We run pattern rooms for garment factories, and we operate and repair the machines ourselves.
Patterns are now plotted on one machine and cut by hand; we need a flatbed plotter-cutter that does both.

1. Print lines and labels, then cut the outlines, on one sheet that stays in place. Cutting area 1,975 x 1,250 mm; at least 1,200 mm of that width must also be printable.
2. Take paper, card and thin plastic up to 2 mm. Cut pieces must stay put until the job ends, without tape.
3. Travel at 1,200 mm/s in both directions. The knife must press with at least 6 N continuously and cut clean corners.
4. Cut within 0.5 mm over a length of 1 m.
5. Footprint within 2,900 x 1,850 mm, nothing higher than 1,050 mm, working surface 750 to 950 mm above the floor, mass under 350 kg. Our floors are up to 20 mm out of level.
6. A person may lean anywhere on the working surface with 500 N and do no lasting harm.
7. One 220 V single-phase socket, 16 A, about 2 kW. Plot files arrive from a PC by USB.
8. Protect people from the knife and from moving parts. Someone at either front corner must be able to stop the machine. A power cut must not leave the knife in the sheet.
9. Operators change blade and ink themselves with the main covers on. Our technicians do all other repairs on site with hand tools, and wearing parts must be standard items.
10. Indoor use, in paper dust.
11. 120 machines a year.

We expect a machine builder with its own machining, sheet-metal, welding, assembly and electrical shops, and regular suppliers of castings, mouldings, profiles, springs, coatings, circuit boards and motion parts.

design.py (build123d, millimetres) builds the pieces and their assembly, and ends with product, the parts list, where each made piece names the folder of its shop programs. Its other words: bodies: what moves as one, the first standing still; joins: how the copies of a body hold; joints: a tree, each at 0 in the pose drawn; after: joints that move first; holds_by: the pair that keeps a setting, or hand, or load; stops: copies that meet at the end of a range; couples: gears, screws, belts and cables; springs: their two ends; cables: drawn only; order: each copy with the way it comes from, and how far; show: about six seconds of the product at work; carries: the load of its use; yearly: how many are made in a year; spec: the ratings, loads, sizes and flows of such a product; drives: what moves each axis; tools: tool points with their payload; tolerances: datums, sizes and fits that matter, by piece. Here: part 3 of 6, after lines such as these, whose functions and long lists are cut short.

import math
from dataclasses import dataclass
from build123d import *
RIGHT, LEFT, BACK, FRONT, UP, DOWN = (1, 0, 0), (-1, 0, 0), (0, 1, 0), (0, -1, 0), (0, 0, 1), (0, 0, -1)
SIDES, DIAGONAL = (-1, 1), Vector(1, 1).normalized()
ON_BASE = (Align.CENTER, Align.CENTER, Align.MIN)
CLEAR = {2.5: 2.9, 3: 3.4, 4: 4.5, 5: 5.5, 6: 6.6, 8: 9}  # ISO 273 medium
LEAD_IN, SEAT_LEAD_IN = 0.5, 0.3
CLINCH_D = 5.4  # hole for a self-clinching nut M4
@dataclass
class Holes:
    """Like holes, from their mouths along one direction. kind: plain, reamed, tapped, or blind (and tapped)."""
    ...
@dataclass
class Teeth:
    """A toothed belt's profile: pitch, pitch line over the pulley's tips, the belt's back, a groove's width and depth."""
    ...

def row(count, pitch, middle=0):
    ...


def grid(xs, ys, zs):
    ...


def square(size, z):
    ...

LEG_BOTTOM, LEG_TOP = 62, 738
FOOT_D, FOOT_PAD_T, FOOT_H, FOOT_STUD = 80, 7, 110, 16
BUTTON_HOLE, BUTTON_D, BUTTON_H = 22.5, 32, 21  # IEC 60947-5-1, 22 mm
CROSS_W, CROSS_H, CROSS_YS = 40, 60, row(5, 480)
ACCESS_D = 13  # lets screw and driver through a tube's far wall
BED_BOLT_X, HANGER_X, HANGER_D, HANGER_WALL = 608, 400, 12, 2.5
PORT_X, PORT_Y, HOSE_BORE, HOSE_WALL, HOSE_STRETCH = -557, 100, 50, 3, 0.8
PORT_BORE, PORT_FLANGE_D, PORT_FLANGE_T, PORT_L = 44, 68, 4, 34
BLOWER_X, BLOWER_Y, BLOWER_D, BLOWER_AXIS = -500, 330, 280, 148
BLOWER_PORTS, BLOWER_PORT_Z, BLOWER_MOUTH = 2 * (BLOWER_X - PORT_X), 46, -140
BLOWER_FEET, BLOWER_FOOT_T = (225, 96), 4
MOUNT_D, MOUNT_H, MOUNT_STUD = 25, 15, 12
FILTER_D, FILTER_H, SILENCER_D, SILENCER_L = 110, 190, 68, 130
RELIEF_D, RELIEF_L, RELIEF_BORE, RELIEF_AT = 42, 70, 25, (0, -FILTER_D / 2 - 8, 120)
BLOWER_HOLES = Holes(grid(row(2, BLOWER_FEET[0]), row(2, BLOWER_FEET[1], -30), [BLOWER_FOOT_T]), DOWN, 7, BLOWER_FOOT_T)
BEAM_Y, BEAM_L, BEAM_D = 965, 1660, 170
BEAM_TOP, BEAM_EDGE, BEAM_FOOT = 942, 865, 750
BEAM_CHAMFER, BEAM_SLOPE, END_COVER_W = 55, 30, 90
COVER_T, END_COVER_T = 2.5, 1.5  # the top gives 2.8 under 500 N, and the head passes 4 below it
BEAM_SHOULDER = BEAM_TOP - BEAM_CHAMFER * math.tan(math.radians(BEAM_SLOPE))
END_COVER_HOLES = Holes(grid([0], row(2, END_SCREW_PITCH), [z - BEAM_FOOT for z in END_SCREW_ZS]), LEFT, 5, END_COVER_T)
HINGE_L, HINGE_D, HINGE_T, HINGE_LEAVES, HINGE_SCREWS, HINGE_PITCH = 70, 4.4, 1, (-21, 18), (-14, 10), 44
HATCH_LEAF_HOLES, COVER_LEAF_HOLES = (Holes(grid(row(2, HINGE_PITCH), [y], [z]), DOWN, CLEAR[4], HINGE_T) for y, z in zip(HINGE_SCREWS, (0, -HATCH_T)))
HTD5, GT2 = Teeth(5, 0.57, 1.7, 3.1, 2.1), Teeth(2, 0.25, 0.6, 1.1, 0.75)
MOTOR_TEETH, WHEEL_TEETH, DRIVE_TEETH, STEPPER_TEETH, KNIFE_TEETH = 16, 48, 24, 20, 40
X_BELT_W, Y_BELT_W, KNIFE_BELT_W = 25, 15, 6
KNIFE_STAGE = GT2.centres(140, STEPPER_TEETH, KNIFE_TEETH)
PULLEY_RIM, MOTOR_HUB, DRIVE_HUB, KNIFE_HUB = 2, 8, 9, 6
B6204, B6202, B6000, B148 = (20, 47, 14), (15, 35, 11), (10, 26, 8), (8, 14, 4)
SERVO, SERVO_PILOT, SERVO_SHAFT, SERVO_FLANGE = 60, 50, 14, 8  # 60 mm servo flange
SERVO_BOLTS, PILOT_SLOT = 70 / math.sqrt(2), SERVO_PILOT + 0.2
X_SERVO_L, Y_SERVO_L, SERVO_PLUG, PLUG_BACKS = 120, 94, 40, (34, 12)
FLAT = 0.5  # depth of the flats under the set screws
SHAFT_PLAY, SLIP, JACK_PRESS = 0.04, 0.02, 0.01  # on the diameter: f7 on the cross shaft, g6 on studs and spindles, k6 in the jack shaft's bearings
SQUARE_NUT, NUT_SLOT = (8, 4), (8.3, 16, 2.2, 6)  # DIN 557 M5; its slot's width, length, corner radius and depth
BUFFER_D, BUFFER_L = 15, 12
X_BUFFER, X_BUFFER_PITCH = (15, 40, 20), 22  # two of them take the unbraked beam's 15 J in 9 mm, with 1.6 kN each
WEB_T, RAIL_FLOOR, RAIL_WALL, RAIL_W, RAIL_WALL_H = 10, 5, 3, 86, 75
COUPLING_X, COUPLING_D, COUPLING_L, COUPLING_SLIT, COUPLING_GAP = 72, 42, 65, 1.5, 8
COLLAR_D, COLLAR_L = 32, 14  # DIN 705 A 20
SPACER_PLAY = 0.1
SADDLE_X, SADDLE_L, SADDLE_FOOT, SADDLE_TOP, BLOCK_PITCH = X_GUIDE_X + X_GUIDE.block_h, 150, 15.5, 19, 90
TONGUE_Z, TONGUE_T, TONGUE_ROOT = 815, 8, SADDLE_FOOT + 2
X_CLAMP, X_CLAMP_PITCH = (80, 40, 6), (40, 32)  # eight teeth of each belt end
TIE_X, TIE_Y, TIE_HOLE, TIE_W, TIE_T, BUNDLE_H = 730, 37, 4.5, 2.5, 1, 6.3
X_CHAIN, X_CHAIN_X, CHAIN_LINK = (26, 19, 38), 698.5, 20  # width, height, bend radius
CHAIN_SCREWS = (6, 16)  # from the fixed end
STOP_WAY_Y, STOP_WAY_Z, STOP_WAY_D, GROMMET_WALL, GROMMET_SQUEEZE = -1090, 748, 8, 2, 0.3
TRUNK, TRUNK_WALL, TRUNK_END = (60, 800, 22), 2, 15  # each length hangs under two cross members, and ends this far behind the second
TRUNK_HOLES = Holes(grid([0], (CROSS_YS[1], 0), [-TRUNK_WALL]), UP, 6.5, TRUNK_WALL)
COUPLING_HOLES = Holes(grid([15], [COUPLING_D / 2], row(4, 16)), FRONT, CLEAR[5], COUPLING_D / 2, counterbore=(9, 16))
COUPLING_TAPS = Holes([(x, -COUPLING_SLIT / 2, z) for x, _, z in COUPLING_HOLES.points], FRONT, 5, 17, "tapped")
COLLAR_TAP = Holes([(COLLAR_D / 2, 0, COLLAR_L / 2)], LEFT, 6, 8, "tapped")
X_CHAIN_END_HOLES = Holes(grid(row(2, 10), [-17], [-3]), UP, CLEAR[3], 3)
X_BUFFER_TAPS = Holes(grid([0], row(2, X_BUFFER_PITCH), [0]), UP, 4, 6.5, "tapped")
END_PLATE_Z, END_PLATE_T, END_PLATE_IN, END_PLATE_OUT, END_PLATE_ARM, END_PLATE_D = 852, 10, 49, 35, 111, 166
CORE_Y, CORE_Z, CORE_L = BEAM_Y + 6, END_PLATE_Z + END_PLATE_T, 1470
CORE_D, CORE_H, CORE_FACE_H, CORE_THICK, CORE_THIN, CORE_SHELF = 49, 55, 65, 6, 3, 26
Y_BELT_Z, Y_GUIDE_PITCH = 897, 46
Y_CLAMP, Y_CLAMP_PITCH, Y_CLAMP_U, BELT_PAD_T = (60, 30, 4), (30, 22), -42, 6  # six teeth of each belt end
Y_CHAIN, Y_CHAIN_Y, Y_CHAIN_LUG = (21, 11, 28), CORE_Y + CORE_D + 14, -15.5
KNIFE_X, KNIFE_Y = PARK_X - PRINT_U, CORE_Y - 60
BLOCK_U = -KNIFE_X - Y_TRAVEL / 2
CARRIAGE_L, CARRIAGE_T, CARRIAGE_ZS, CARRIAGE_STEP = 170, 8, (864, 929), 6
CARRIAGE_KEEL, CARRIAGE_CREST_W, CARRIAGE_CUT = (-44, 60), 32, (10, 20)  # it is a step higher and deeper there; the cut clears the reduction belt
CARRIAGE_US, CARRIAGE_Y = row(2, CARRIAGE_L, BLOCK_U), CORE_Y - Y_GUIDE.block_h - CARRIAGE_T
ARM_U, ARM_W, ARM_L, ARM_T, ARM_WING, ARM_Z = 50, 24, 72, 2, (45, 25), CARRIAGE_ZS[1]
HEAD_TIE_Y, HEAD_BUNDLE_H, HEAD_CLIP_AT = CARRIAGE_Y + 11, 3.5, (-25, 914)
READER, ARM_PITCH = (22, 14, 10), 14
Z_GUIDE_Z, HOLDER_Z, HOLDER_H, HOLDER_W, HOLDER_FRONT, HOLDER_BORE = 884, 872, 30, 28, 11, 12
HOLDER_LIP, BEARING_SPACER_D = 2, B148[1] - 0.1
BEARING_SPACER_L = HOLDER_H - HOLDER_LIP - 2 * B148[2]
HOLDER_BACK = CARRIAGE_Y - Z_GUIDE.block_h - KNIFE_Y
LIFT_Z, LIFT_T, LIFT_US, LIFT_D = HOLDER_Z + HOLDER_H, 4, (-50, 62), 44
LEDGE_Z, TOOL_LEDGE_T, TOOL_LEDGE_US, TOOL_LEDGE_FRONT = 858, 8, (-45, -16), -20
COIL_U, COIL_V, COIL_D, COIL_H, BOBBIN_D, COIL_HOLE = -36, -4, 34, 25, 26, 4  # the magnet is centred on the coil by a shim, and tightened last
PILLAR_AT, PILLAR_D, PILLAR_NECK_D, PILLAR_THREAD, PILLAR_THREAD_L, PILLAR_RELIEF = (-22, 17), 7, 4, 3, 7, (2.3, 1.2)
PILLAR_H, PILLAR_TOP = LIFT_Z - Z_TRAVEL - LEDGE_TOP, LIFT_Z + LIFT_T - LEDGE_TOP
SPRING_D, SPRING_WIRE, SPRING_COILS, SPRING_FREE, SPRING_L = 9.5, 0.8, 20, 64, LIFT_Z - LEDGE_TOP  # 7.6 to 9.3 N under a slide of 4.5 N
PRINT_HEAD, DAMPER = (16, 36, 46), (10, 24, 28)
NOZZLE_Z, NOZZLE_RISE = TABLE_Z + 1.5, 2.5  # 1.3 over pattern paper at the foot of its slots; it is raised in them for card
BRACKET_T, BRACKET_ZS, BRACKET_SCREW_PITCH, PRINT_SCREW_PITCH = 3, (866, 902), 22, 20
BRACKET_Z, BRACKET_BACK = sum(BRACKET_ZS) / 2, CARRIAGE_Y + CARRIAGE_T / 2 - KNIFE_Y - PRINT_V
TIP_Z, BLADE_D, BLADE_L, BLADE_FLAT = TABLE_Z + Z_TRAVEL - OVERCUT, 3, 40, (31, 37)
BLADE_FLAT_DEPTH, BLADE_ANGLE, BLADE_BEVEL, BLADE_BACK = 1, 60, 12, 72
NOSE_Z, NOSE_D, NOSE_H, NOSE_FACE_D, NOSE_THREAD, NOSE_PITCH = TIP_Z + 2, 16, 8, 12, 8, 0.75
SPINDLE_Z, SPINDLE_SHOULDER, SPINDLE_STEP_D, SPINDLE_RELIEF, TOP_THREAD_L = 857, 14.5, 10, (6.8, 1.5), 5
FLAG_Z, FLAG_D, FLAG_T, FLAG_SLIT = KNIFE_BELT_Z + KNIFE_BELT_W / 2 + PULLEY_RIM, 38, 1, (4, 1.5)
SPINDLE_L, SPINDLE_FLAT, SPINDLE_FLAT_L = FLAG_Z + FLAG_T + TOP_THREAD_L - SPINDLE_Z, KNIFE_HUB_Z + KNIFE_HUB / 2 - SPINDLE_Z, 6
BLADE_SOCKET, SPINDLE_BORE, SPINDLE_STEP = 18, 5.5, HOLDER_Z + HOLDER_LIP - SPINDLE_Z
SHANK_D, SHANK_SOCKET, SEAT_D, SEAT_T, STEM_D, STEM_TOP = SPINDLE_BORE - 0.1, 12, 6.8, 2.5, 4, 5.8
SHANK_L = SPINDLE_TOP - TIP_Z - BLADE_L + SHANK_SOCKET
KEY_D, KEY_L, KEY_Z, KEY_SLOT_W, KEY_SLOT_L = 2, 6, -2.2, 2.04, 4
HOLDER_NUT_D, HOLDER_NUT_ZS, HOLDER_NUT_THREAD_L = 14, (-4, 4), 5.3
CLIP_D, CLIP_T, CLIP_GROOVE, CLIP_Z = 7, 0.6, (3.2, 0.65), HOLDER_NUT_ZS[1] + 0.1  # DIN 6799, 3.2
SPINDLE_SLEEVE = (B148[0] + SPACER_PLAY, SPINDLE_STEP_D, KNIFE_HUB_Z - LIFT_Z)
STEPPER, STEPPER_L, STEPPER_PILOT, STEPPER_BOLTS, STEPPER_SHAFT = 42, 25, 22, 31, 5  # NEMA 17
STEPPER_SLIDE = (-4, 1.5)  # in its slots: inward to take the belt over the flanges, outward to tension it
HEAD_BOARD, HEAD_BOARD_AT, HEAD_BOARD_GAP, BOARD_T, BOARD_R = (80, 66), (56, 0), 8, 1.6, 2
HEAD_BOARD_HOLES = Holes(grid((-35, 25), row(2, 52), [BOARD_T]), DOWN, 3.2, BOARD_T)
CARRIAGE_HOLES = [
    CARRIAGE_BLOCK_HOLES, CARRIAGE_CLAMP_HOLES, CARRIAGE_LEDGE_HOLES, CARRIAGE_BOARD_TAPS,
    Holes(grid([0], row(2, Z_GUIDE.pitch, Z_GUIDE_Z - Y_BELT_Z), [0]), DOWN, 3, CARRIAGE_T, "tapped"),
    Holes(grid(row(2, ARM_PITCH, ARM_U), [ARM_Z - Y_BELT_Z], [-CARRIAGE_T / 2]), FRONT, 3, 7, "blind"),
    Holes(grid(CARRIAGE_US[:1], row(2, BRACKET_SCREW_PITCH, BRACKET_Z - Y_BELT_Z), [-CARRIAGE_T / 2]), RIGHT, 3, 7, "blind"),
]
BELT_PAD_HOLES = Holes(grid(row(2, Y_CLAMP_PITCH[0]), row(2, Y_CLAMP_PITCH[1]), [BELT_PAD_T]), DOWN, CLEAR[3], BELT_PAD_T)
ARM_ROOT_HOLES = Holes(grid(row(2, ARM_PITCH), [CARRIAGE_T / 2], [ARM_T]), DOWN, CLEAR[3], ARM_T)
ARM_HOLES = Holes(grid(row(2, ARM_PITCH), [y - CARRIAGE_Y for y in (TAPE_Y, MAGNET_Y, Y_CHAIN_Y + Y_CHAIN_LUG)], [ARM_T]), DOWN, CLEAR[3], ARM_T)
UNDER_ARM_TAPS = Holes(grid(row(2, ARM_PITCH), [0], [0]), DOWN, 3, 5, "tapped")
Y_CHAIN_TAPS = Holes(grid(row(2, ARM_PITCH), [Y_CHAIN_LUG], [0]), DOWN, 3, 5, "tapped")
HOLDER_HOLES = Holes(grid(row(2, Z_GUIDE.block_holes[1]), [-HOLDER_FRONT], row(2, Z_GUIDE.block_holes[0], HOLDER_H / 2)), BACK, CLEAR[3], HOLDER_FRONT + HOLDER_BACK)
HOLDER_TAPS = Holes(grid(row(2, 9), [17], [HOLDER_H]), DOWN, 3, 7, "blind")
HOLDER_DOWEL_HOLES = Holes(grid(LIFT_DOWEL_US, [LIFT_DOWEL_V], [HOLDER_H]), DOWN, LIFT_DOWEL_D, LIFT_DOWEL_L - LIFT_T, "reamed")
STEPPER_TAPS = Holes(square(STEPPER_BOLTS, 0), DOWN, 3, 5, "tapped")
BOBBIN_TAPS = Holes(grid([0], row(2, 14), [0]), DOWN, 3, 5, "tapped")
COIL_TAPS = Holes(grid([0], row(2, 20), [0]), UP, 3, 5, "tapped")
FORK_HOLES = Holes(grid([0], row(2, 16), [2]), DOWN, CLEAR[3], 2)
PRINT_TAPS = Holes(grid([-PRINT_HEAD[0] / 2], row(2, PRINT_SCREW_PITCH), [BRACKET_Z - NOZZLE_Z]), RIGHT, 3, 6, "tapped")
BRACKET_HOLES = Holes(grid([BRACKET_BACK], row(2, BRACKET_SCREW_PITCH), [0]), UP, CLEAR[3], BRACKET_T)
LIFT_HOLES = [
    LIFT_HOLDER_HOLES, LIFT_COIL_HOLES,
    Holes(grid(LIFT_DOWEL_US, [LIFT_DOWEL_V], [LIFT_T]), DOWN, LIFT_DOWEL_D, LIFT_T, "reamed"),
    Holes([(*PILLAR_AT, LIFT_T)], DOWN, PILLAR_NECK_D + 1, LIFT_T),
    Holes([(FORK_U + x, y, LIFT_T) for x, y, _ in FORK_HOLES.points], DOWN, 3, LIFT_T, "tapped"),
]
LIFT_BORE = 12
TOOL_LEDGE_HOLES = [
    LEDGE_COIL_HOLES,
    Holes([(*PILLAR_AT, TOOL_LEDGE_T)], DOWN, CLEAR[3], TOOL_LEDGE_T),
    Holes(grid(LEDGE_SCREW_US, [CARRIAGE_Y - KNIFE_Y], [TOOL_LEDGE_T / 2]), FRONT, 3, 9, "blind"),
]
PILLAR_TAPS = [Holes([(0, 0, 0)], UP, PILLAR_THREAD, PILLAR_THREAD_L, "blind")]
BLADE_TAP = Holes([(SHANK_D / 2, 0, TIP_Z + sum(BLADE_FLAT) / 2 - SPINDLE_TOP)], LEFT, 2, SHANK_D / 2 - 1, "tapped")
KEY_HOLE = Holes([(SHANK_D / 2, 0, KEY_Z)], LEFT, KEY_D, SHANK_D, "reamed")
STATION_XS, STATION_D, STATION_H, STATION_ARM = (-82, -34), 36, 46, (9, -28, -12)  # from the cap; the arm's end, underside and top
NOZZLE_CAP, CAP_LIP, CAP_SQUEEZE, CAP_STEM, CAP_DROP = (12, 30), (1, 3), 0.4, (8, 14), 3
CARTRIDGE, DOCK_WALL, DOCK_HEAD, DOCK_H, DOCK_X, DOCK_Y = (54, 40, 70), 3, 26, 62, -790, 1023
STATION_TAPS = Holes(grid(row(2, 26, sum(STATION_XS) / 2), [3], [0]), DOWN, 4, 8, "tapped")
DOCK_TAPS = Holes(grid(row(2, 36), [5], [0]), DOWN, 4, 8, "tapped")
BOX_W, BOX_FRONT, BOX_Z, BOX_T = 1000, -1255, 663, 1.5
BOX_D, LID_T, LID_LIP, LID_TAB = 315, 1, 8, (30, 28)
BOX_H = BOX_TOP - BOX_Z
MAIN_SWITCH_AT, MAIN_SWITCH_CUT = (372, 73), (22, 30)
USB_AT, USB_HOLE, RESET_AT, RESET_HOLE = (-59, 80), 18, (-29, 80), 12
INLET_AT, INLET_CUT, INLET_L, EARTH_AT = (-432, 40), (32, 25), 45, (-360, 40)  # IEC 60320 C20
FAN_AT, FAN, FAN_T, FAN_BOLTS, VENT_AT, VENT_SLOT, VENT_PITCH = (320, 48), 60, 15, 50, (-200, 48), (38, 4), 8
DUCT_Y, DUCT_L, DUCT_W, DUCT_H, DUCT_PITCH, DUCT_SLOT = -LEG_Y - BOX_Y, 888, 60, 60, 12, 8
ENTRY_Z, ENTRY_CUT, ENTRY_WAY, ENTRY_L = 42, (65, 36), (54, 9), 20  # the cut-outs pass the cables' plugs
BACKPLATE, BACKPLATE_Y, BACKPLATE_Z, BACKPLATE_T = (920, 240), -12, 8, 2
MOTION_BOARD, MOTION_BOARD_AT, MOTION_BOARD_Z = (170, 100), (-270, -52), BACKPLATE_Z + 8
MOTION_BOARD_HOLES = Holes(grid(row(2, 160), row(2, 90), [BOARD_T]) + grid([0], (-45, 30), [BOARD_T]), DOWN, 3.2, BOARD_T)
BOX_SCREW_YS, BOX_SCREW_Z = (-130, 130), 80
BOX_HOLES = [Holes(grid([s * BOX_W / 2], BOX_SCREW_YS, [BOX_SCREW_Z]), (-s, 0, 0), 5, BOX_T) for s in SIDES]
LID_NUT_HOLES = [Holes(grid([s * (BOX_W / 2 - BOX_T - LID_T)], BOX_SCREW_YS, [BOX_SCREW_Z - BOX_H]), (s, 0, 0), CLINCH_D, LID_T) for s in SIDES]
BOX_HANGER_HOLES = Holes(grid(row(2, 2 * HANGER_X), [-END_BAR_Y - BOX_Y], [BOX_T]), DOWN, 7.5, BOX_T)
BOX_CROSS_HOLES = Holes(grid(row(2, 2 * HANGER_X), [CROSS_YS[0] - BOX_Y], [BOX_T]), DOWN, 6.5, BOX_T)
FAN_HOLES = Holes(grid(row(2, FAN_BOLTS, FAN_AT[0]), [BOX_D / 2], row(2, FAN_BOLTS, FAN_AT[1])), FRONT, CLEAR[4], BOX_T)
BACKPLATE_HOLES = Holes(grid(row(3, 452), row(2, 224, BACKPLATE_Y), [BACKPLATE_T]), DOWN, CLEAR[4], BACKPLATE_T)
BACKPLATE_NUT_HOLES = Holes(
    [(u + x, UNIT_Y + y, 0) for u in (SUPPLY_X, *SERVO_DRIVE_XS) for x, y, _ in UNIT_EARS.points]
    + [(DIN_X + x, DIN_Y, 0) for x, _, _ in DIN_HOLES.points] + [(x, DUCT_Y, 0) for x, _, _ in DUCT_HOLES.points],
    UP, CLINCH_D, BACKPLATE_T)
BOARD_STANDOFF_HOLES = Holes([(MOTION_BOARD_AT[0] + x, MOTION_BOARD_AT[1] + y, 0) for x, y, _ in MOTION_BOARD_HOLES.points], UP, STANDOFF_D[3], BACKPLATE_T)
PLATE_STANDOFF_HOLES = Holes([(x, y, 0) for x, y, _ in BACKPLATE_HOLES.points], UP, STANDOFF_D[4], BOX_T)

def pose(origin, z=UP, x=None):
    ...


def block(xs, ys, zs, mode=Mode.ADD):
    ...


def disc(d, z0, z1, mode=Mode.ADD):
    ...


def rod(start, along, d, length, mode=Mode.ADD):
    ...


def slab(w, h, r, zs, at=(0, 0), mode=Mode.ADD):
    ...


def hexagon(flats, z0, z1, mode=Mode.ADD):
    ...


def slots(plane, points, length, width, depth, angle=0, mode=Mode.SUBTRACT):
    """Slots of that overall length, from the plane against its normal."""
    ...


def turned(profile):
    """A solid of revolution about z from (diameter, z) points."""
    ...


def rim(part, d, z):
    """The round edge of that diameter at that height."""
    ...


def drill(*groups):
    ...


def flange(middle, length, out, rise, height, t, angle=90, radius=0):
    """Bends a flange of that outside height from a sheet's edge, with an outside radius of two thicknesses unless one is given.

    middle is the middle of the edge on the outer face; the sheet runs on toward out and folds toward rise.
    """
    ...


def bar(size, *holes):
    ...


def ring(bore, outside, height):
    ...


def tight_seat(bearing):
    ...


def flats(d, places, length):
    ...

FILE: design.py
def make_beam_end_cover():
    """Open below, so that the whole hood lifts off after four screws, the Y servo gets air and the ink cartridge pulls out."""
    bend, turn = 2 * END_COVER_T, 90 - BEAM_SLOPE
    flat_d, cheek_h = BEAM_D - 2 * bend, BEAM_EDGE - 0.4 - BEAM_FOOT
    top = BEAM_SHOULDER - BEAM_FOOT - bend * math.tan(math.radians(turn / 2))
    slope = (BEAM_CHAMFER - 1.2) / math.cos(math.radians(BEAM_SLOPE))
    with BuildPart() as cover:
        block((-END_COVER_T, 0), row(2, flat_d), (0, top))
        flange((0, 0, top), flat_d, UP, LEFT, slope, END_COVER_T, turn)
        with Locations(Pos(0, 0, BEAM_SHOULDER - BEAM_FOOT) * Rot(0, BEAM_SLOPE, 0)):  # the slope laps the beam cover's cheeks
            block((-slope, -2 * bend), row(2, BEAM_D), (-END_COVER_T, 0))
        for s in SIDES:
            flange((0, s * flat_d / 2, cheek_h / 2), cheek_h, (0, s, 0), LEFT, END_COVER_W, END_COVER_T)
        drill(END_COVER_HOLES)
    return cover.part


# ======== Head


def make_carriage_plate():
    (left, right), (low, high), step = CARRIAGE_US, (z - Y_BELT_Z for z in CARRIAGE_ZS), CARRIAGE_STEP
    keel, crest, (cut_w, cut_h) = CARRIAGE_KEEL, row(2, CARRIAGE_CREST_W, BLOCK_U), CARRIAGE_CUT
    with BuildPart() as plate:
        with BuildSketch() as outline:
            Polygon(
                (left, low), (keel[0] - step, low), (keel[0], low - step), (keel[1], low - step), (keel[1] + step, low),
                (right - cut_w, low), (right - cut_w, low + cut_h), (right, low + cut_h + cut_w), (right, high),
                (crest[1] + step, high), (crest[1], high + step), (crest[0], high + step), (crest[0] - step, high), (left, high), align=None)
            corners = outline.vertices().filter_by(lambda v: v.Y in (low, high) and v.X in (left, right - cut_w, right))
            fillet(outline.vertices() - corners, 7)
            fillet(outline.vertices().filter_by(lambda v: min(v.distance_to(c) for c in corners) < 0.01), 2)
        extrude(amount=-CARRIAGE_T)
        drill(*CARRIAGE_HOLES)
    return plate.part


def make_belt_pad():
    return bar((*Y_CLAMP[:2], BELT_PAD_T), BELT_PAD_HOLES)


def make_chain_arm():
    """The head's cables are tied down on its wing."""
    half, (wing_u, wing_l) = ARM_W / 2, ARM_WING
    with BuildPart() as arm:
        with BuildSketch() as outline:
            Polygon((-half, 0), (wing_u, 0), (wing_u, wing_l), (half, wing_l), (half, ARM_L), (-half, ARM_L), align=None)
            fillet(outline.vertices(), 2)
        extrude(amount=ARM_T)
        drill(ARM_ROOT_HOLES, ARM_HOLES)
    return arm.part


def make_print_head_bracket():
    front, back = -PRINT_HEAD[1] / 2, BRACKET_BACK + CARRIAGE_T / 2 + 1
    with BuildPart() as bracket:
        slab(back - front, BRACKET_ZS[1] - BRACKET_ZS[0], 3, (0, BRACKET_T), at=((front + back) / 2, 0))
        slots(Plane.XY.offset(BRACKET_T), [(x, NOZZLE_RISE / 2) for x in row(2, PRINT_SCREW_PITCH)], CLEAR[3] + NOZZLE_RISE, CLEAR[3], BRACKET_T, 90)
        drill(BRACKET_HOLES)
    return bracket.part


def make_tool_ledge():
    (left, right), back = TOOL_LEDGE_US, CARRIAGE_Y - KNIFE_Y
    with BuildPart() as ledge:
        slab(right - left, back - TOOL_LEDGE_FRONT, 2, (0, TOOL_LEDGE_T), at=((left + right) / 2, (back + TOOL_LEDGE_FRONT) / 2))
        drill(*TOOL_LEDGE_HOLES)
    return ledge.part


def make_knife_housing():
    seat, pins = B148[1] + SLIP, HOLDER_DOWEL_HOLES
    with BuildPart() as housing:
        slab(HOLDER_W, HOLDER_FRONT + HOLDER_BACK, 1, (0, HOLDER_H), at=(0, (HOLDER_BACK - HOLDER_FRONT) / 2))
        Hole(HOLDER_BORE / 2)
        disc(seat, HOLDER_LIP, HOLDER_H, Mode.SUBTRACT)
        chamfer(rim(housing, seat, HOLDER_H), SEAT_LEAD_IN)
        drill(HOLDER_HOLES, HOLDER_TAPS, Holes(pins.points, DOWN, pins.d, pins.depth + 0.5), Holes(pins.points, DOWN, pins.d - 0.2, pins.depth + 1))
    return housing.part


def make_bearing_spacer():
    return ring(HOLDER_BORE, BEARING_SPACER_D, BEARING_SPACER_L)


def make_lift_plate():
    (left, right), top = LIFT_US, Plane.XY.offset(LIFT_T)
    middle, slide = KNIFE_STAGE + sum(STEPPER_SLIDE) / 2, STEPPER_SLIDE[1] - STEPPER_SLIDE[0]
    with BuildPart() as plate:
        slab(right - left, LIFT_D, 4, (0, LIFT_T), at=((left + right) / 2, 0))
        Hole(LIFT_BORE / 2)
        slots(top, [(middle, 0)], STEPPER_PILOT + 0.4 + slide, STEPPER_PILOT + 0.4, LIFT_T)
        slots(top, [(middle + x, y) for x, y, _ in STEPPER_TAPS.points], CLEAR[3] + slide, CLEAR[3], LIFT_T)
        drill(*LIFT_HOLES)
    return plate.part


def make_stop_pillar():
    """Guides the lift spring. Its shoulder is the knife's lower stop, and the washer on its neck the upper."""
    with BuildPart() as pillar:
        disc(PILLAR_D, 0, PILLAR_H)
        disc(PILLAR_NECK_D, 0, PILLAR_TOP)
        disc(PILLAR_RELIEF[0], 0, PILLAR_TOP + PILLAR_RELIEF[1])
        disc(PILLAR_THREAD, PILLAR_TOP + PILLAR_RELIEF[1], PILLAR_TOP + PILLAR_THREAD_L)
        chamfer(rim(pillar, PILLAR_THREAD, PILLAR_TOP + PILLAR_THREAD_L), LEAD_IN)
        drill(*PILLAR_TAPS)
    return pillar.part


def make_lift_spring():
    return ring(SPRING_D - 2 * SPRING_WIRE, SPRING_D, SPRING_L)


def make_knife_spindle():
    """Hollow: the blade holder drops in at the top, where a slot keys it, and the socket at the foot guides the blade."""
    d, (relief_d, relief_l) = B148[0] - SLIP, SPINDLE_RELIEF
    funnel = (SPINDLE_BORE - BLADE_D) / 2 / math.tan(math.radians(59))
    with BuildPart() as spindle:
        disc(NOSE_THREAD, 0, SPINDLE_SHOULDER - relief_l)
        disc(relief_d, 0, SPINDLE_SHOULDER)
        disc(SPINDLE_STEP_D, SPINDLE_SHOULDER, SPINDLE_STEP)
        disc(d, SPINDLE_STEP, SPINDLE_L)
        chamfer(rim(spindle, NOSE_THREAD, 0) + rim(spindle, d, SPINDLE_L), LEAD_IN)
        disc(BLADE_D, 0, BLADE_SOCKET, Mode.SUBTRACT)
        disc(SPINDLE_BORE, BLADE_SOCKET, SPINDLE_L, Mode.SUBTRACT)
        with Locations((0, 0, BLADE_SOCKET - funnel)):
            Cone(BLADE_D / 2, SPINDLE_BORE / 2, funnel, align=ON_BASE, mode=Mode.SUBTRACT)
        flats(B148[0], [SPINDLE_FLAT], SPINDLE_FLAT_L)
        slots(Plane.YZ.offset(d / 2), [(0, SPINDLE_L)], 2 * KEY_SLOT_L, KEY_SLOT_W, d / 2, 90)
    return spindle.part


def make_blade_holder():
    """The blade bottoms in its socket. Only on the blade's flat does the set screw sink far enough to enter the spindle."""
    groove_d, groove_w = CLIP_GROOVE
    with BuildPart() as holder:
        disc(SHANK_D, -SHANK_L, 0)
        disc(SEAT_D, 0, SEAT_T)
        disc(STEM_D, SEAT_T, CLIP_Z)
        disc(groove_d, CLIP_Z, CLIP_Z + groove_w)
        disc(STEM_D, CLIP_Z + groove_w, STEM_TOP)
        chamfer(rim(holder, SHANK_D, -SHANK_L) + rim(holder, STEM_D, STEM_TOP), SEAT_LEAD_IN)
        disc(BLADE_D, -SHANK_L, SHANK_SOCKET - SHANK_L, Mode.SUBTRACT)
        drill(BLADE_TAP, KEY_HOLE)
    return holder.part


def make_holder_nut():
    """Knurled. It clamps the blade holder on the spindle, and is the grip by which it comes out."""
    low, high = HOLDER_NUT_ZS
    with BuildPart() as nut:
        disc(HOLDER_NUT_D, low, high)
        chamfer(rim(nut, HOLDER_NUT_D, low), LEAD_IN)
        Hole(STEM_D / 2 + SPACER_PLAY)
        disc(NOSE_THREAD - NOSE_PITCH, low, SEAT_T, Mode.SUBTRACT)
        disc(NOSE_THREAD, low, low + HOLDER_NUT_THREAD_L, Mode.SUBTRACT)
    return nut.part


def make_depth_nose():
    with BuildPart() as nose:
        turned([(NOSE_THREAD, 0), (NOSE_FACE_D, 0), (NOSE_D, (NOSE_D - NOSE_FACE_D) / 2), (NOSE_D, NOSE_H), (NOSE_THREAD, NOSE_H)])
    return nose.part


def make_spindle_sleeve():
    return ring(*SPINDLE_SLEEVE)


def make_home_disc():
    with BuildPart() as flag:
        disc(FLAG_D, 0, FLAG_T)
        Hole(B148[0] / 2 + SPACER_PLAY)
        block((-FLAG_D / 2, FLAG_SLIT[0] - FLAG_D / 2), row(2, FLAG_SLIT[1]), (0, FLAG_T), Mode.SUBTRACT)
    return flag.part


def bare_board(size, holes):
    with BuildPart() as board:
        slab(*size, BOARD_R, (0, BOARD_T))
        drill(holes)
    return board.part


def make_head_board():
    return bare_board(HEAD_BOARD, HEAD_BOARD_HOLES)


# ======== Control box


def make_motion_board():
    return bare_board(MOTION_BOARD, MOTION_BOARD_HOLES)


def make_control_box():
    flat_w, flat_d = BOX_W - 4 * BOX_T, BOX_D - 4 * BOX_T
    rear = Plane.XZ.offset(BOX_T - BOX_D / 2)
    with BuildPart() as box:
        Box(flat_w, flat_d, BOX_T, align=ON_BASE)
        for s in SIDES:
            flange((0, s * flat_d / 2, 0), flat_w, (0, s, 0), UP, BOX_H, BOX_T)
            flange((s * flat_w / 2, 0, 0), flat_d - 1, (s, 0, 0), UP, BOX_H, BOX_T)
            block((s * BOX_W / 2, s * (BOX_W / 2 - BOX_T)), row(2, BOX_D - 2 * BOX_T), (4 * BOX_T, BOX_H))  # closes the corners
        for (x, z), (w, h), y in ((MAIN_SWITCH_AT, MAIN_SWITCH_CUT, -BOX_D / 2), (INLET_AT, INLET_CUT, BOX_D / 2)):
            block(row(2, w, x), row(2, 2 * BOX_T, y), row(2, h, z), Mode.SUBTRACT)
        for (x, z), count in ((FAN_AT, 7), (VENT_AT, 16)):
            slots(rear, [(u, z) for u in row(count, VENT_PITCH, x)], *VENT_SLOT, BOX_T, 90)
        block(row(2, BOX_W), row(2, ENTRY_CUT[0], DUCT_Y), row(2, ENTRY_CUT[1], ENTRY_Z), Mode.SUBTRACT)
        for at, d in ((USB_AT, USB_HOLE), (RESET_AT, RESET_HOLE)):
            rod((BOX_W / 2, *at), LEFT, d + 0.3, BOX_T, Mode.SUBTRACT)
        rod((EARTH_AT[0], BOX_D / 2, EARTH_AT[1]), FRONT, 4, BOX_T, Mode.SUBTRACT)  # the coat is masked round the earth stud
        drill(*BOX_HOLES, FAN_HOLES, PLATE_STANDOFF_HOLES, BOX_HANGER_HOLES, BOX_CROSS_HOLES)
    return box.part


def make_box_lid():
    flat_w, flat_d = BOX_W - 2 * BOX_T - 4 * LID_T, BOX_D - 2 * BOX_T - 4 * LID_T - 1
    with BuildPart() as lid:
        block(row(2, flat_w), row(2, flat_d), (-LID_T, 0))
        for s in SIDES:
            flange((0, s * flat_d / 2, 0), flat_w - 4, (0, s, 0), DOWN, LID_LIP, LID_T)
            for y in BOX_SCREW_YS:
                flange((s * flat_w / 2, y, 0), LID_TAB[0], (s, 0, 0), DOWN, LID_TAB[1], LID_T)
        drill(*LID_NUT_HOLES)
    return lid.part


def make_box_hanger():
    return ring(HANGER_D - 2 * HANGER_WALL, HANGER_D, CROSS_H)


def make_backplate():
    with BuildPart() as plate:
        slab(*BACKPLATE, 4, (0, BACKPLATE_T), at=(0, BACKPLATE_Y))
        drill(BACKPLATE_HOLES, BACKPLATE_NUT_HOLES, BOARD_STANDOFF_HOLES)
    return plate.part


# ======== Standard parts

CAP_HEAD = {2: (3.8, 1.5), 2.5: (4.5, 2), 3: (5.5, 2.5), 4: (7, 3), 5: (8.5, 4), 6: (10, 5), 8: (13, 6)}  # ISO 4762: head, key
NUT = {3: (5.5, 2.4), 4: (7, 3.2), 5: (8, 4.7), 6: (10, 5.2), 8: (13, 6.8), 16: (24, 14.8)}  # ISO 4032: flats, height


def screw_size(name):
    standard, size = name.split()
    d, length = size[1:].split("x")
    return standard, float(d), float(length)


def make_screw(name):
    standard, d, length = screw_size(name)
    head, key = CAP_HEAD[d]
    with BuildPart() as screw:
        turned([(0, -length), (0.76 * d, -length), (d, 0.12 * d - length), (d, 0), (0, 0)])
        if standard == "ISO4762":
            turned([(0, 0), (head, 0), (head, 0.9 * d), (0.9 * head, d), (0, d)])
            hexagon(key, 0.45 * d, d, Mode.SUBTRACT)
        elif standard == "ISO7380":
            disc(1.9 * d, 0, 0.55 * d)
            fillet(rim(screw, 1.9 * d, 0.55 * d), 0.47 * d)
            hexagon(0.63 * d, 0.2 * d, 0.55 * d, Mode.SUBTRACT)
        elif standard == "ISO10642":
            turned([(0, -0.62 * d), (d, -0.62 * d), (2.24 * d, 0), (0, 0)])
            hexagon(0.63 * d, -0.44 * d, 0, Mode.SUBTRACT)
        elif standard == "ISO4017":
            hexagon(NUT[d][0], 0, 2 * d / 3)
        else:
            hexagon(d / 2, -0.39 * min(length, 6), 0, Mode.SUBTRACT)
    return screw.part


def make_nut(d, flats=None, height=None):
    with BuildPart() as nut:
        hexagon(flats or NUT[d][0], 0, height or NUT[d][1])
        Hole(d / 2)
    return nut.part


def make_lock_nut(d, height):
    with BuildPart() as nut:
        hexagon(NUT[d][0], 0, NUT[d][1])
        disc(0.88 * NUT[d][0], 0, height)
        Hole(d / 2)
    return nut.part


def make_square_nut():
    flats, height = SQUARE_NUT
    return bar((flats, flats, height), Holes([(0, 0, 0)], UP, 5, height))


def make_holder_clip():
    with BuildPart() as clip:
        disc(CLIP_D, 0, CLIP_T)
        Hole(CLIP_GROOVE[0] / 2)
        block((-CLIP_D, 0), row(2, 0.85 * CLIP_GROOVE[0]), (0, CLIP_T), Mode.SUBTRACT)
    return clip.part


def make_clinch_nut():
    with BuildPart() as nut:
        disc(7.9, 0, 2)
        disc(CLINCH_D, -0.9, 0)
        Hole(2)
    return nut.part


def make_pin(d, length):
    with BuildPart() as pin:
        disc(d, 0, length)
        chamfer(pin.edges().filter_by(GeomType.CIRCLE), min(LEAD_IN, length / 10))
    return pin.part


def race(size):
    return size[0] + 0.32 * (size[1] - size[0])


def make_inner_ring(size):
    return ring(size[0], race(size), size[2])


def make_outer_ring(size):
    with BuildPart() as outer:
        disc(size[1], 0, size[2])
        chamfer(outer.edges().filter_by(GeomType.CIRCLE), 0.3)
        Hole(race(size) / 2 + 0.3)
        for z in (0, size[2]):  # the seals lie below the faces
            disc(size[0] + size[1] - race(size), z - 0.4, z + 0.4, Mode.SUBTRACT)
    return outer.part

# ======== Bought units


def make_levelling_foot():
    with BuildPart() as foot:
        turned([(0, FOOT_PAD_T), (FOOT_D, FOOT_PAD_T), (FOOT_D, 12), (FOOT_D - 14, 19), (30, 26), (0, 26)])
        hexagon(22, 26, 36)
        disc(FOOT_STUD, 36, FOOT_H)
    return foot.part


def make_foot_pad():
    return make_pin(FOOT_D - 4, FOOT_PAD_T)


def guide_section(guide, play=0):
    """The rail's section, with a raceway in each flank."""
    groove = guide.h / 8
    with BuildSketch(Plane.YZ) as section:
        Rectangle(guide.w + 2 * play, guide.h + play, align=(Align.CENTER, Align.MIN))
        with Locations(*[(y, 0.68 * guide.h) for y in row(2, guide.w)]):
            Circle(groove - play, mode=Mode.SUBTRACT)
    return section.sketch


def make_guide_rail(guide, length, holes):
    with BuildPart() as rail:
        extrude(guide_section(guide), amount=length / 2, both=True)
        drill(guide.holes(holes))
    return rail.part


def make_guide_block(guide):
    with BuildPart() as runner:
        block(row(2, 0.72 * guide.block_l), row(2, guide.block_w), (0.33 * guide.h, guide.block_h))
        block(row(2, guide.block_l), row(2, guide.block_w - 1), (0.33 * guide.h, guide.block_h - 0.5))  # end seals
        extrude(guide_section(guide, 0.03), amount=guide.block_l, both=True, mode=Mode.SUBTRACT)
        drill(guide.taps())
    return runner.part


@dataclass
class Pulley:
    """A toothed pulley about the middle of its belt. Its hub stands on +z, and its set screw along +x."""

    profile: Teeth
    teeth: int
    belt: float
    bore: float
    hub: tuple = (0, 0)
    screw: tuple = (0, 0)
    flanged: bool = True

    @property
    def screw_z(self):
        return self.belt / 2 + PULLEY_RIM + self.hub[1] / 2 if self.hub[1] else 0

    def tap(self):
        mouth = self.hub[0] / 2 or self.profile.tip(self.teeth)
        return Holes([(mouth, 0, self.screw_z)], LEFT, self.screw[0], mouth - self.bore / 4, "tapped")

    def screw_seat(self):
        return pose((self.bore / 2 - FLAT + self.screw[1], 0, self.screw_z), RIGHT)


MOTOR_PULLEY = Pulley(HTD5, MOTOR_TEETH, Y_BELT_W, SERVO_SHAFT, (25, MOTOR_HUB), (4, 5))
X_WHEEL = Pulley(HTD5, WHEEL_TEETH, Y_BELT_W, B6204[0], screw=(6, 8), flanged=False)
Y_WHEEL = Pulley(HTD5, WHEEL_TEETH, Y_BELT_W, B6202[0], screw=(6, 8), flanged=False)
X_PULLEY = Pulley(HTD5, DRIVE_TEETH, X_BELT_W, B6204[0], (32, DRIVE_HUB), (6, 8))
Y_PULLEY = Pulley(HTD5, DRIVE_TEETH, Y_BELT_W, B6202[0], (32, DRIVE_HUB), (6, 8))
STEPPER_PULLEY = Pulley(GT2, STEPPER_TEETH, KNIFE_BELT_W, STEPPER_SHAFT, (16, KNIFE_HUB), (3, 5))
KNIFE_PULLEY = Pulley(GT2, KNIFE_TEETH, KNIFE_BELT_W, B148[0], (18, KNIFE_HUB), (3, 5))


def make_pulley(size):
    tip, groove, face = size.profile.tip(size.teeth), size.profile.groove, size.belt / 2 + 1
    with BuildPart() as pulley:
        with BuildSketch():
            Circle(tip)
            with PolarLocations(tip, size.teeth, 180 / size.teeth):
                SlotOverall(2 * size.profile.depth, groove, mode=Mode.SUBTRACT)
        extrude(amount=face, both=True)
        if size.flanged:
            for s in SIDES:
                disc(2 * tip + size.profile.pitch + 1, s * face, s * (size.belt / 2 + PULLEY_RIM))
        if size.hub[1]:
            disc(size.hub[0], face, size.belt / 2 + PULLEY_RIM + size.hub[1])
        Hole(size.bore / 2)
        if size.screw[0]:
            drill(size.tap())
    return pulley.part


def make_idler(belt):
    seat, width = tight_seat(B6000)
    blank, face = make_pulley(Pulley(HTD5, DRIVE_TEETH, belt, seat - 4)), belt / 2 + PULLEY_RIM
    with BuildPart() as idler:
        add(blank)
        for s in SIDES:
            disc(seat, s * face, s * (face - width), Mode.SUBTRACT)
    return idler.part


def make_belt(profile, width, teeth, other_teeth, centres):
    lean = math.asin((profile.tip(teeth) - profile.tip(other_teeth)) / centres)
    with BuildPart() as belt:
        with BuildSketch():
            for more, mode in ((profile.back, Mode.ADD), (0, Mode.SUBTRACT)):
                with BuildLine():
                    near = CenterArc((0, 0), profile.tip(teeth) + more, 90 - math.degrees(lean), 180 + 2 * math.degrees(lean))
                    far = CenterArc((centres, 0), profile.tip(other_teeth) + more, math.degrees(lean) - 90, 180 - 2 * math.degrees(lean))
                    Line(near @ 1, far @ 0)
                    Line(far @ 1, near @ 0)
                make_face(mode=mode)
        extrude(amount=width / 2, both=True)
    return belt.part


X_CLAMP_HOLES = Holes(grid(row(2, X_CLAMP_PITCH[0]), row(2, X_CLAMP_PITCH[1]), [X_CLAMP[2]]), DOWN, CLEAR[4], X_CLAMP[2])
Y_CLAMP_HOLES = Holes(grid(row(2, Y_CLAMP_PITCH[0]), row(2, Y_CLAMP_PITCH[1]), [Y_CLAMP[2]]), DOWN, CLEAR[3], Y_CLAMP[2], counterbore=(6, 1))


def make_belt_clamp(size, belt, holes):
    """Its grooves take the teeth of both belt ends; its lands seat beside the belt."""
    length, width, thickness = size
    with BuildPart() as clamp:
        block(row(2, length), row(2, width), (-HTD5.back, thickness))
        block(row(2, length), row(2, belt + 1), (-HTD5.back, 0), Mode.SUBTRACT)
        for x in row(int(length // HTD5.pitch), HTD5.pitch):
            rod((x, -(belt + 1) / 2, 0.5), BACK, HTD5.groove, belt + 1, Mode.SUBTRACT)
        with Locations(*holes.points):
            Hole(holes.d / 2)
        drill(holes)
    return clamp.part


def make_servo(length):
    with BuildPart() as servo:
        slab(SERVO, SERVO, 3, (-length, 0))
        with Locations(*square(SERVO, -SERVO_FLANGE)):
            Box(24, 24, length, align=(Align.CENTER, Align.CENTER, Align.MAX), mode=Mode.SUBTRACT)
        disc(SERVO_PILOT, 0, 3)
        for back in PLUG_BACKS:  # power and encoder sockets, with swivelling plugs
            block((-SERVO_PLUG, 0), row(2, 20), row(2, 16, back - length))
        disc(SERVO_SHAFT + 0.1, -40, 3, Mode.SUBTRACT)
        drill(Holes(square(SERVO_BOLTS, 0), DOWN, CLEAR[5], SERVO_FLANGE))
    return servo.part


def make_motor_shaft(d, inside, outside):
    with BuildPart() as shaft:
        disc(d, -inside, outside)
        block((d / 2 - FLAT, d), row(2, d), (4, outside), Mode.SUBTRACT)
    return shaft.part


def make_stepper():
    with BuildPart() as stepper:
        block(row(2, STEPPER), row(2, STEPPER), (-STEPPER_L, 0))
        chamfer(stepper.edges().filter_by(Axis.Z), 4)
        disc(STEPPER_PILOT, 0, 2)
        disc(STEPPER_SHAFT + 0.1, -20, 2, Mode.SUBTRACT)
        drill(STEPPER_TAPS)
    return stepper.part


def make_voice_coil_magnet():
    with BuildPart() as can:
        disc(COIL_D, 0, COIL_H)
        disc(BOBBIN_D + 1, 6, COIL_H, Mode.SUBTRACT)
        disc(BOBBIN_D - 7, 6, COIL_H - 2)
        drill(COIL_TAPS)
    return can.part


def make_voice_coil():
    with BuildPart() as coil:
        disc(BOBBIN_D, -23, 0)
        disc(BOBBIN_D - 6, -23, -6, Mode.SUBTRACT)
        drill(BOBBIN_TAPS)
    return coil.part


def make_blade():
    """A round-shank blade with a flat for its set screw. The edge is bevelled from both sides, and reaches 2.6 above the tip."""
    edge, bevel, back = (math.radians(angle) for angle in (BLADE_ANGLE, BLADE_BEVEL, BLADE_BACK))
    with BuildPart() as blade:
        disc(BLADE_D - SLIP, 0, BLADE_L)
        chamfer(rim(blade, BLADE_D - SLIP, BLADE_L), SEAT_LEAD_IN)
        block((BLADE_D / 2 - BLADE_FLAT_DEPTH, BLADE_D), row(2, BLADE_D), BLADE_FLAT, Mode.SUBTRACT)
        for s in SIDES:
            split(bisect_by=Plane((0, 0, 0), z_dir=(-math.sin(edge), s / math.tan(bevel), math.cos(edge))))
        split(bisect_by=Plane((0, 0, 0), z_dir=(math.sin(back), 0, math.cos(back))))
    return blade.part


def make_x_buffer():
    width, length, height = X_BUFFER
    with BuildPart() as buffer:
        slab(width, length, 3, (0, height))
        fillet(buffer.edges().group_by(Axis.Z)[-1], 1.5)
        drill(X_BUFFER_TAPS)
    return buffer.part


def make_buffer():
    with BuildPart() as buffer:
        disc(BUFFER_D, 0, BUFFER_L)
        fillet(rim(buffer, BUFFER_D, BUFFER_L), 1.5)
        disc(4, -6, 0)
    return buffer.part


def make_rubber_mount():
    with BuildPart() as mount:
        disc(MOUNT_D, 0, MOUNT_H)
        disc(6, -MOUNT_STUD, MOUNT_H + MOUNT_STUD)
    return mount.part


def chain_holes(run):
    return Holes(grid([x - run for x in CHAIN_SCREWS], [0], [2]), DOWN, CLEAR[3], 2, countersink=6.72)


def make_cable_chain(size, run, shelf=0):
    """The chain as it lies with its axis against the home buffer: a lower run along -x, and the loop."""
    width, height, radius = size
    top = 2 * radius + height
    with BuildPart() as chain:
        for wall, side, mode in ((0, 0, Mode.ADD), (2, 3, Mode.SUBTRACT)):
            with BuildSketch(Plane.XZ):
                with Locations((-run, top / 2)):
                    SlotCenterToCenter(2 * run, top - 2 * wall)
                    SlotCenterToCenter(2 * run, top - 2 * height + 2 * wall, mode=Mode.SUBTRACT)
            extrude(amount=width / 2 - side, both=True, mode=mode)
        if shelf:
            with BuildSketch(Plane.XZ):
                with Locations((-run, top / 2)):
                    SlotCenterToCenter(2 * run, 2 * shelf + 1)
                    SlotCenterToCenter(2 * run, 2 * shelf - 1, mode=Mode.SUBTRACT)
                    Rectangle(2 * CHAIN_LINK + 4, top, mode=Mode.SUBTRACT)
            extrude(amount=width / 2, both=True)
        block((-3 * run, -run), row(2, width), (0, top), Mode.SUBTRACT)
        block((-run, 0.5), row(2, width), (top / 2, top), Mode.SUBTRACT)
        with Locations(*[(-x, 0, height) for x in range(CHAIN_LINK, int(run), CHAIN_LINK)]):  # between the links' cross bars
            Box(CHAIN_LINK / 2, width, 4, mode=Mode.SUBTRACT)
        block((-run, CHAIN_LINK + 2 - run), row(2, width), (height - 2, height), Mode.SUBTRACT)
        drill(chain_holes(run))
    return chain.part


def make_x_chain_bracket():
    width, height, radius = X_CHAIN
    floor = LEG_TOP + RAIL_FLOOR + 2 * radius - TONGUE_Z
    with BuildPart() as bracket:
        block(row(2, width), (0, CHAIN_LINK), (-3, floor + height))
        block(row(2, width - 6), (0, CHAIN_LINK), (floor + 2, floor + height - 2), Mode.SUBTRACT)
        block(row(2, 19), (-23, 0), (-3, 0))
        drill(X_CHAIN_END_HOLES)
    return bracket.part


def make_y_chain_bracket():
    width, height, radius = Y_CHAIN
    floor = CORE_Z + CORE_THIN + 2 * radius - ARM_Z
    with BuildPart() as bracket:
        block(row(2, CHAIN_LINK), row(2, width), (floor, floor + height))
        block(row(2, CHAIN_LINK), (Y_CHAIN_LUG - 4, 0), (-Y_CHAIN_TAPS.depth, 0))
        block(row(2, CHAIN_LINK), row(2, width - 6), (floor + 2, floor + height - 2), Mode.SUBTRACT)
        drill(Y_CHAIN_TAPS)
    return bracket.part


def make_reader():
    length, width, height = READER
    with BuildPart() as reader:
        slab(length, width, 1, (-height, 0))
        drill(UNDER_ARM_TAPS)
    return reader.part


def make_knife_home_switch():
    gap_z = FLAG_Z + FLAG_T / 2 - LIFT_Z - LIFT_T
    with BuildPart() as fork:
        block((-4, 4), (-12, 12), (0, 2))
        block((-4, 4), (-3, 3), (0, gap_z))
        block((-4, 11), (-3, 3), row(2, 9, gap_z))
        block((4, 11), (-3, 3), row(2, 3, gap_z), Mode.SUBTRACT)
        drill(FORK_HOLES)
    return fork.part


def make_print_head():
    width, length, height = PRINT_HEAD
    with BuildPart() as head:
        slab(width, length, 3, (0, height))
        chamfer(head.edges().group_by(Axis.Z)[0], LEAD_IN)
        drill(PRINT_TAPS)
    return head.part


def make_capping_station():
    """Holds the purge pump, and the solenoid that draws the cap down before the carriage moves."""
    tip, low, high = STATION_ARM
    with BuildPart() as station:
        block(STATION_XS, row(2, STATION_D), (-STATION_H, 0))
        block((STATION_XS[1], tip), row(2, STATION_D), (low, high))
        disc(CAP_STEM[0] + 0.1, high - CAP_STEM[1], high, Mode.SUBTRACT)
        drill(STATION_TAPS)
    return station.part


def make_nozzle_cap():
    """A spring in the station lifts it square onto the nozzle face, where its soft lip seals all round, however high the head is set."""
    (width, length), (wall, lip_h), top = NOZZLE_CAP, CAP_LIP, NOZZLE_Z + CAP_SQUEEZE - END_PLATE_Z
    underside = STATION_ARM[2] + CAP_DROP
    with BuildPart() as cap:
        slab(width + 2, length + 2, 3, (underside, top - lip_h))
        slab(width, length, 2.5, (top - lip_h, top))
        slab(width - 2 * wall, length - 2 * wall, 1.5, (top - lip_h, top), mode=Mode.SUBTRACT)
        disc(CAP_STEM[0], underside + 1 - CAP_STEM[1], underside)
        Hole(1)  # to the pump
    return cap.part


def make_ink_dock():
    width, length, _ = CARTRIDGE
    with BuildPart() as dock:
        slab(width + 2 * DOCK_WALL, length + 2 * DOCK_WALL, 4, (-DOCK_H, 0))
        slab(width + 0.4, length + 0.4, 2, (-DOCK_H, -DOCK_HEAD), mode=Mode.SUBTRACT)
        drill(DOCK_TAPS)
    return dock.part


def make_ink_cartridge():
    width, length, height = CARTRIDGE
    with BuildPart() as cartridge:
        slab(width, length, 2, (-DOCK_HEAD - height, -DOCK_HEAD))
    return cartridge.part


def hinge_leaf(edge, holes, knuckles):
    top, length = holes.points[0][2], HINGE_L / 3 - 0.2
    with BuildPart() as leaf:
        block(row(2, HINGE_L), (math.copysign(HINGE_D / 2 + 0.5, edge), edge), (top - HINGE_T, top))
        for x in knuckles:
            block(row(2, length, x), (0, edge), (top - HINGE_T, top))
            rod((x - length / 2, 0, 0), RIGHT, HINGE_D, length)
        rod((-HINGE_L / 2, 0, 0), RIGHT, HINGE_D / 2 + (0 if edge > 0 else 0.05), HINGE_L, Mode.ADD if edge > 0 else Mode.SUBTRACT)
        drill(holes)
    return leaf.part


def make_fixed_hinge_leaf():
    return hinge_leaf(HINGE_LEAVES[1], COVER_LEAF_HOLES, row(2, 2 * HINGE_L / 3))


def make_moving_hinge_leaf():
    return hinge_leaf(HINGE_LEAVES[0], HATCH_LEAF_HOLES, [0])


def make_blower():
    """Side-channel blower: ring housing, motor and terminal box over two ducts, on a foot."""
    with BuildPart() as blower:
        block(row(2, BLOWER_FEET[0] + 30), (-100, 60), (0, BLOWER_FOOT_T))
        with BuildSketch(Plane.XZ.offset(-40)):
            with Locations((0, BLOWER_AXIS)):
                Circle(BLOWER_D / 2)
        extrude(amount=-100)
        fillet(blower.edges().filter_by(GeomType.CIRCLE), 25)
        rod((0, 40, BLOWER_AXIS), FRONT, 140, 180)
        block((-45, 45), (-110, -20), (BLOWER_AXIS + 50, BLOWER_AXIS + 105))
        for x in row(2, BLOWER_PORTS):
            block(row(2, 76, x), (BLOWER_MOUTH, 125), (BLOWER_FOOT_T, 2 * BLOWER_PORT_Z - 6))
        with Locations(pose((0, 90, BLOWER_AXIS), BACK)):  # the side channel
            Torus(108, 20, mode=Mode.SUBTRACT)
        drill(BLOWER_HOLES, Holes(grid(row(2, BLOWER_PORTS), [BLOWER_MOUTH], [BLOWER_PORT_Z]), BACK, PORT_BORE, 90 - BLOWER_MOUTH))
    return blower.part


def make_air_filter():
    reach = BLOWER_Y + BLOWER_MOUTH - PORT_Y
    with BuildPart() as canister:
        disc(FILTER_D, 10, FILTER_H)
        fillet(canister.edges().filter_by(GeomType.CIRCLE), 6)
        disc(HOSE_BORE, FILTER_H, FILTER_H + 30)
        rod((0, 0, BLOWER_PORT_Z), BACK, PORT_BORE + 10, reach)
        rod((0, 0, RELIEF_AT[2]), FRONT, RELIEF_BORE + 8, -RELIEF_AT[1])
        rod((0, 0, RELIEF_AT[2]), FRONT, RELIEF_BORE, -RELIEF_AT[1], Mode.SUBTRACT)
        disc(FILTER_D - 8, 14, FILTER_H - 4, Mode.SUBTRACT)
        disc(PORT_BORE, FILTER_H - 4, FILTER_H + 30, Mode.SUBTRACT)
        rod((0, 0, BLOWER_PORT_Z), BACK, PORT_BORE, reach, Mode.SUBTRACT)
    return canister.part


def make_relief_valve():
    """Lets cooling air into the blower when the sheet covers the whole bed."""
    with BuildPart() as valve:
        hexagon(RELIEF_D + 4, 0, 12)
        disc(RELIEF_D, 0, RELIEF_L)
    return valve.part


def make_shaft_coupling():
    with BuildPart() as coupling:
        Cylinder(COUPLING_D / 2, COUPLING_L)
        Hole(B6204[0] / 2)
        block((0, COUPLING_D), row(2, COUPLING_SLIT), row(2, COUPLING_L), Mode.SUBTRACT)
        drill(COUPLING_HOLES, COUPLING_TAPS)
    return coupling.part


def make_shaft_collar():
    with BuildPart() as collar:
        disc(COLLAR_D, 0, COLLAR_L)
        Hole(B6204[0] / 2)
        drill(COLLAR_TAP)
    return collar.part


def tie_loop(ys, top):
    with BuildPart() as tie:
        block(row(2, TIE_W), (ys[0] - TIE_T, ys[1] + TIE_T), (-TIE_T, top + TIE_T))
        block(row(2, TIE_W), ys, (0, top), Mode.SUBTRACT)
        block(row(2, TIE_W + 2), (ys[1], ys[1] + 4), (1, 5.5))
    return tie.part


def make_cable_tie():
    """Goes through a hole in the saddle's tongue, over the cables and round the tongue's end."""
    return tie_loop((TIE_Y + 0.4 * TIE_HOLE, SADDLE_L / 2), TONGUE_T + BUNDLE_H)


def make_head_cable_tie():
    return tie_loop((-ARM_W / 2, ARM_WING[0]), ARM_T + HEAD_BUNDLE_H)


def make_grommet(hole, wall):
    with BuildPart() as grommet:
        disc(hole + GROMMET_SQUEEZE, -wall, 0)
        disc(hole + 2 * GROMMET_WALL, 0, GROMMET_WALL)
        Hole(hole / 2 - GROMMET_WALL)
    return grommet.part


def make_cable_trunking():
    width, length, height = TRUNK
    ys = (TRUNK_END - length, TRUNK_END)
    with BuildPart() as trunking:
        block(row(2, width), ys, (-height, 0))
        block(row(2, width - 2 * TRUNK_WALL), ys, (TRUNK_WALL - height, -TRUNK_WALL), Mode.SUBTRACT)
        drill(TRUNK_HOLES, Holes([(x, y, -height) for x, y, _ in TRUNK_HOLES.points], UP, ACCESS_D, TRUNK_WALL))
    return trunking.part


def make_hose_clamp():
    outside = HOSE_BORE + 2 * HOSE_WALL
    with BuildPart() as clamp:
        disc(outside + 1.6, 0, 12)
        rod((outside / 2 + 4, -12, 6), BACK, 9, 24)
        Hole(outside / 2)
    return clamp.part


def make_cable_clip():
    with BuildPart() as clip:
        block(row(2, 20), row(2, 28), (0, 2))
        block(row(2, 8), row(2, 22), (0, 14))
        block(row(2, 8), row(2, 18), (4, 12), Mode.SUBTRACT)
    return clip.part


def make_stop_button():
    with BuildPart() as button:
        disc(BUTTON_D, BUTTON_H - 11, BUTTON_H)
        fillet(rim(button, BUTTON_D, BUTTON_H), 5)
        disc(18, 0, BUTTON_H - 11)
        disc(29, 0, 6)
        disc(22, -12, 0)
        disc(20, -26, 0)
    return button.part


def make_round_panel_part(d, socket=None):
    """A button or socket with a round bezel and a threaded neck."""
    with BuildPart() as part:
        disc(d + 4, 0, 3)
        disc(d, -20, 0)
        if socket:
            block(row(2, socket[0]), row(2, socket[1]), (-6, 3), Mode.SUBTRACT)
        else:
            disc(d - 3, 3, 5)
    return part.part


def snap_in(cut, depth):
    """The bezel and body of a part that snaps into a cut-out, with a spring catch on two sides."""
    w, h = cut
    slab(w + 4, h + 4, 2, (0, 2))
    block(row(2, w - 0.3), row(2, h - 0.3), (-depth, 0))
    for s in SIDES:
        block(row(2, 8), (s * (h / 2 - 1), s * (h / 2 + 0.4)), (-BOX_T - 1.5, -BOX_T))
        block(row(2, w), (s * (h / 2 - 2.4), s * (h / 2 - 1.2)), (-14, 0), Mode.SUBTRACT)
        block(row(2, w), (s * (h / 2 - 2), s * h / 2), (-0.5, 0), Mode.SUBTRACT)


def make_main_switch():
    w, h = MAIN_SWITCH_CUT
    with BuildPart() as switch:
        snap_in(MAIN_SWITCH_CUT, 22)
        with BuildSketch(Plane.YZ):
            Polygon((2 - h / 2, 2), (h / 2 - 2, 2), (h / 2 - 2, 8), (0, 4), (2 - h / 2, 3), align=None)
        extrude(amount=w / 2 - 2, both=True)
    return switch.part
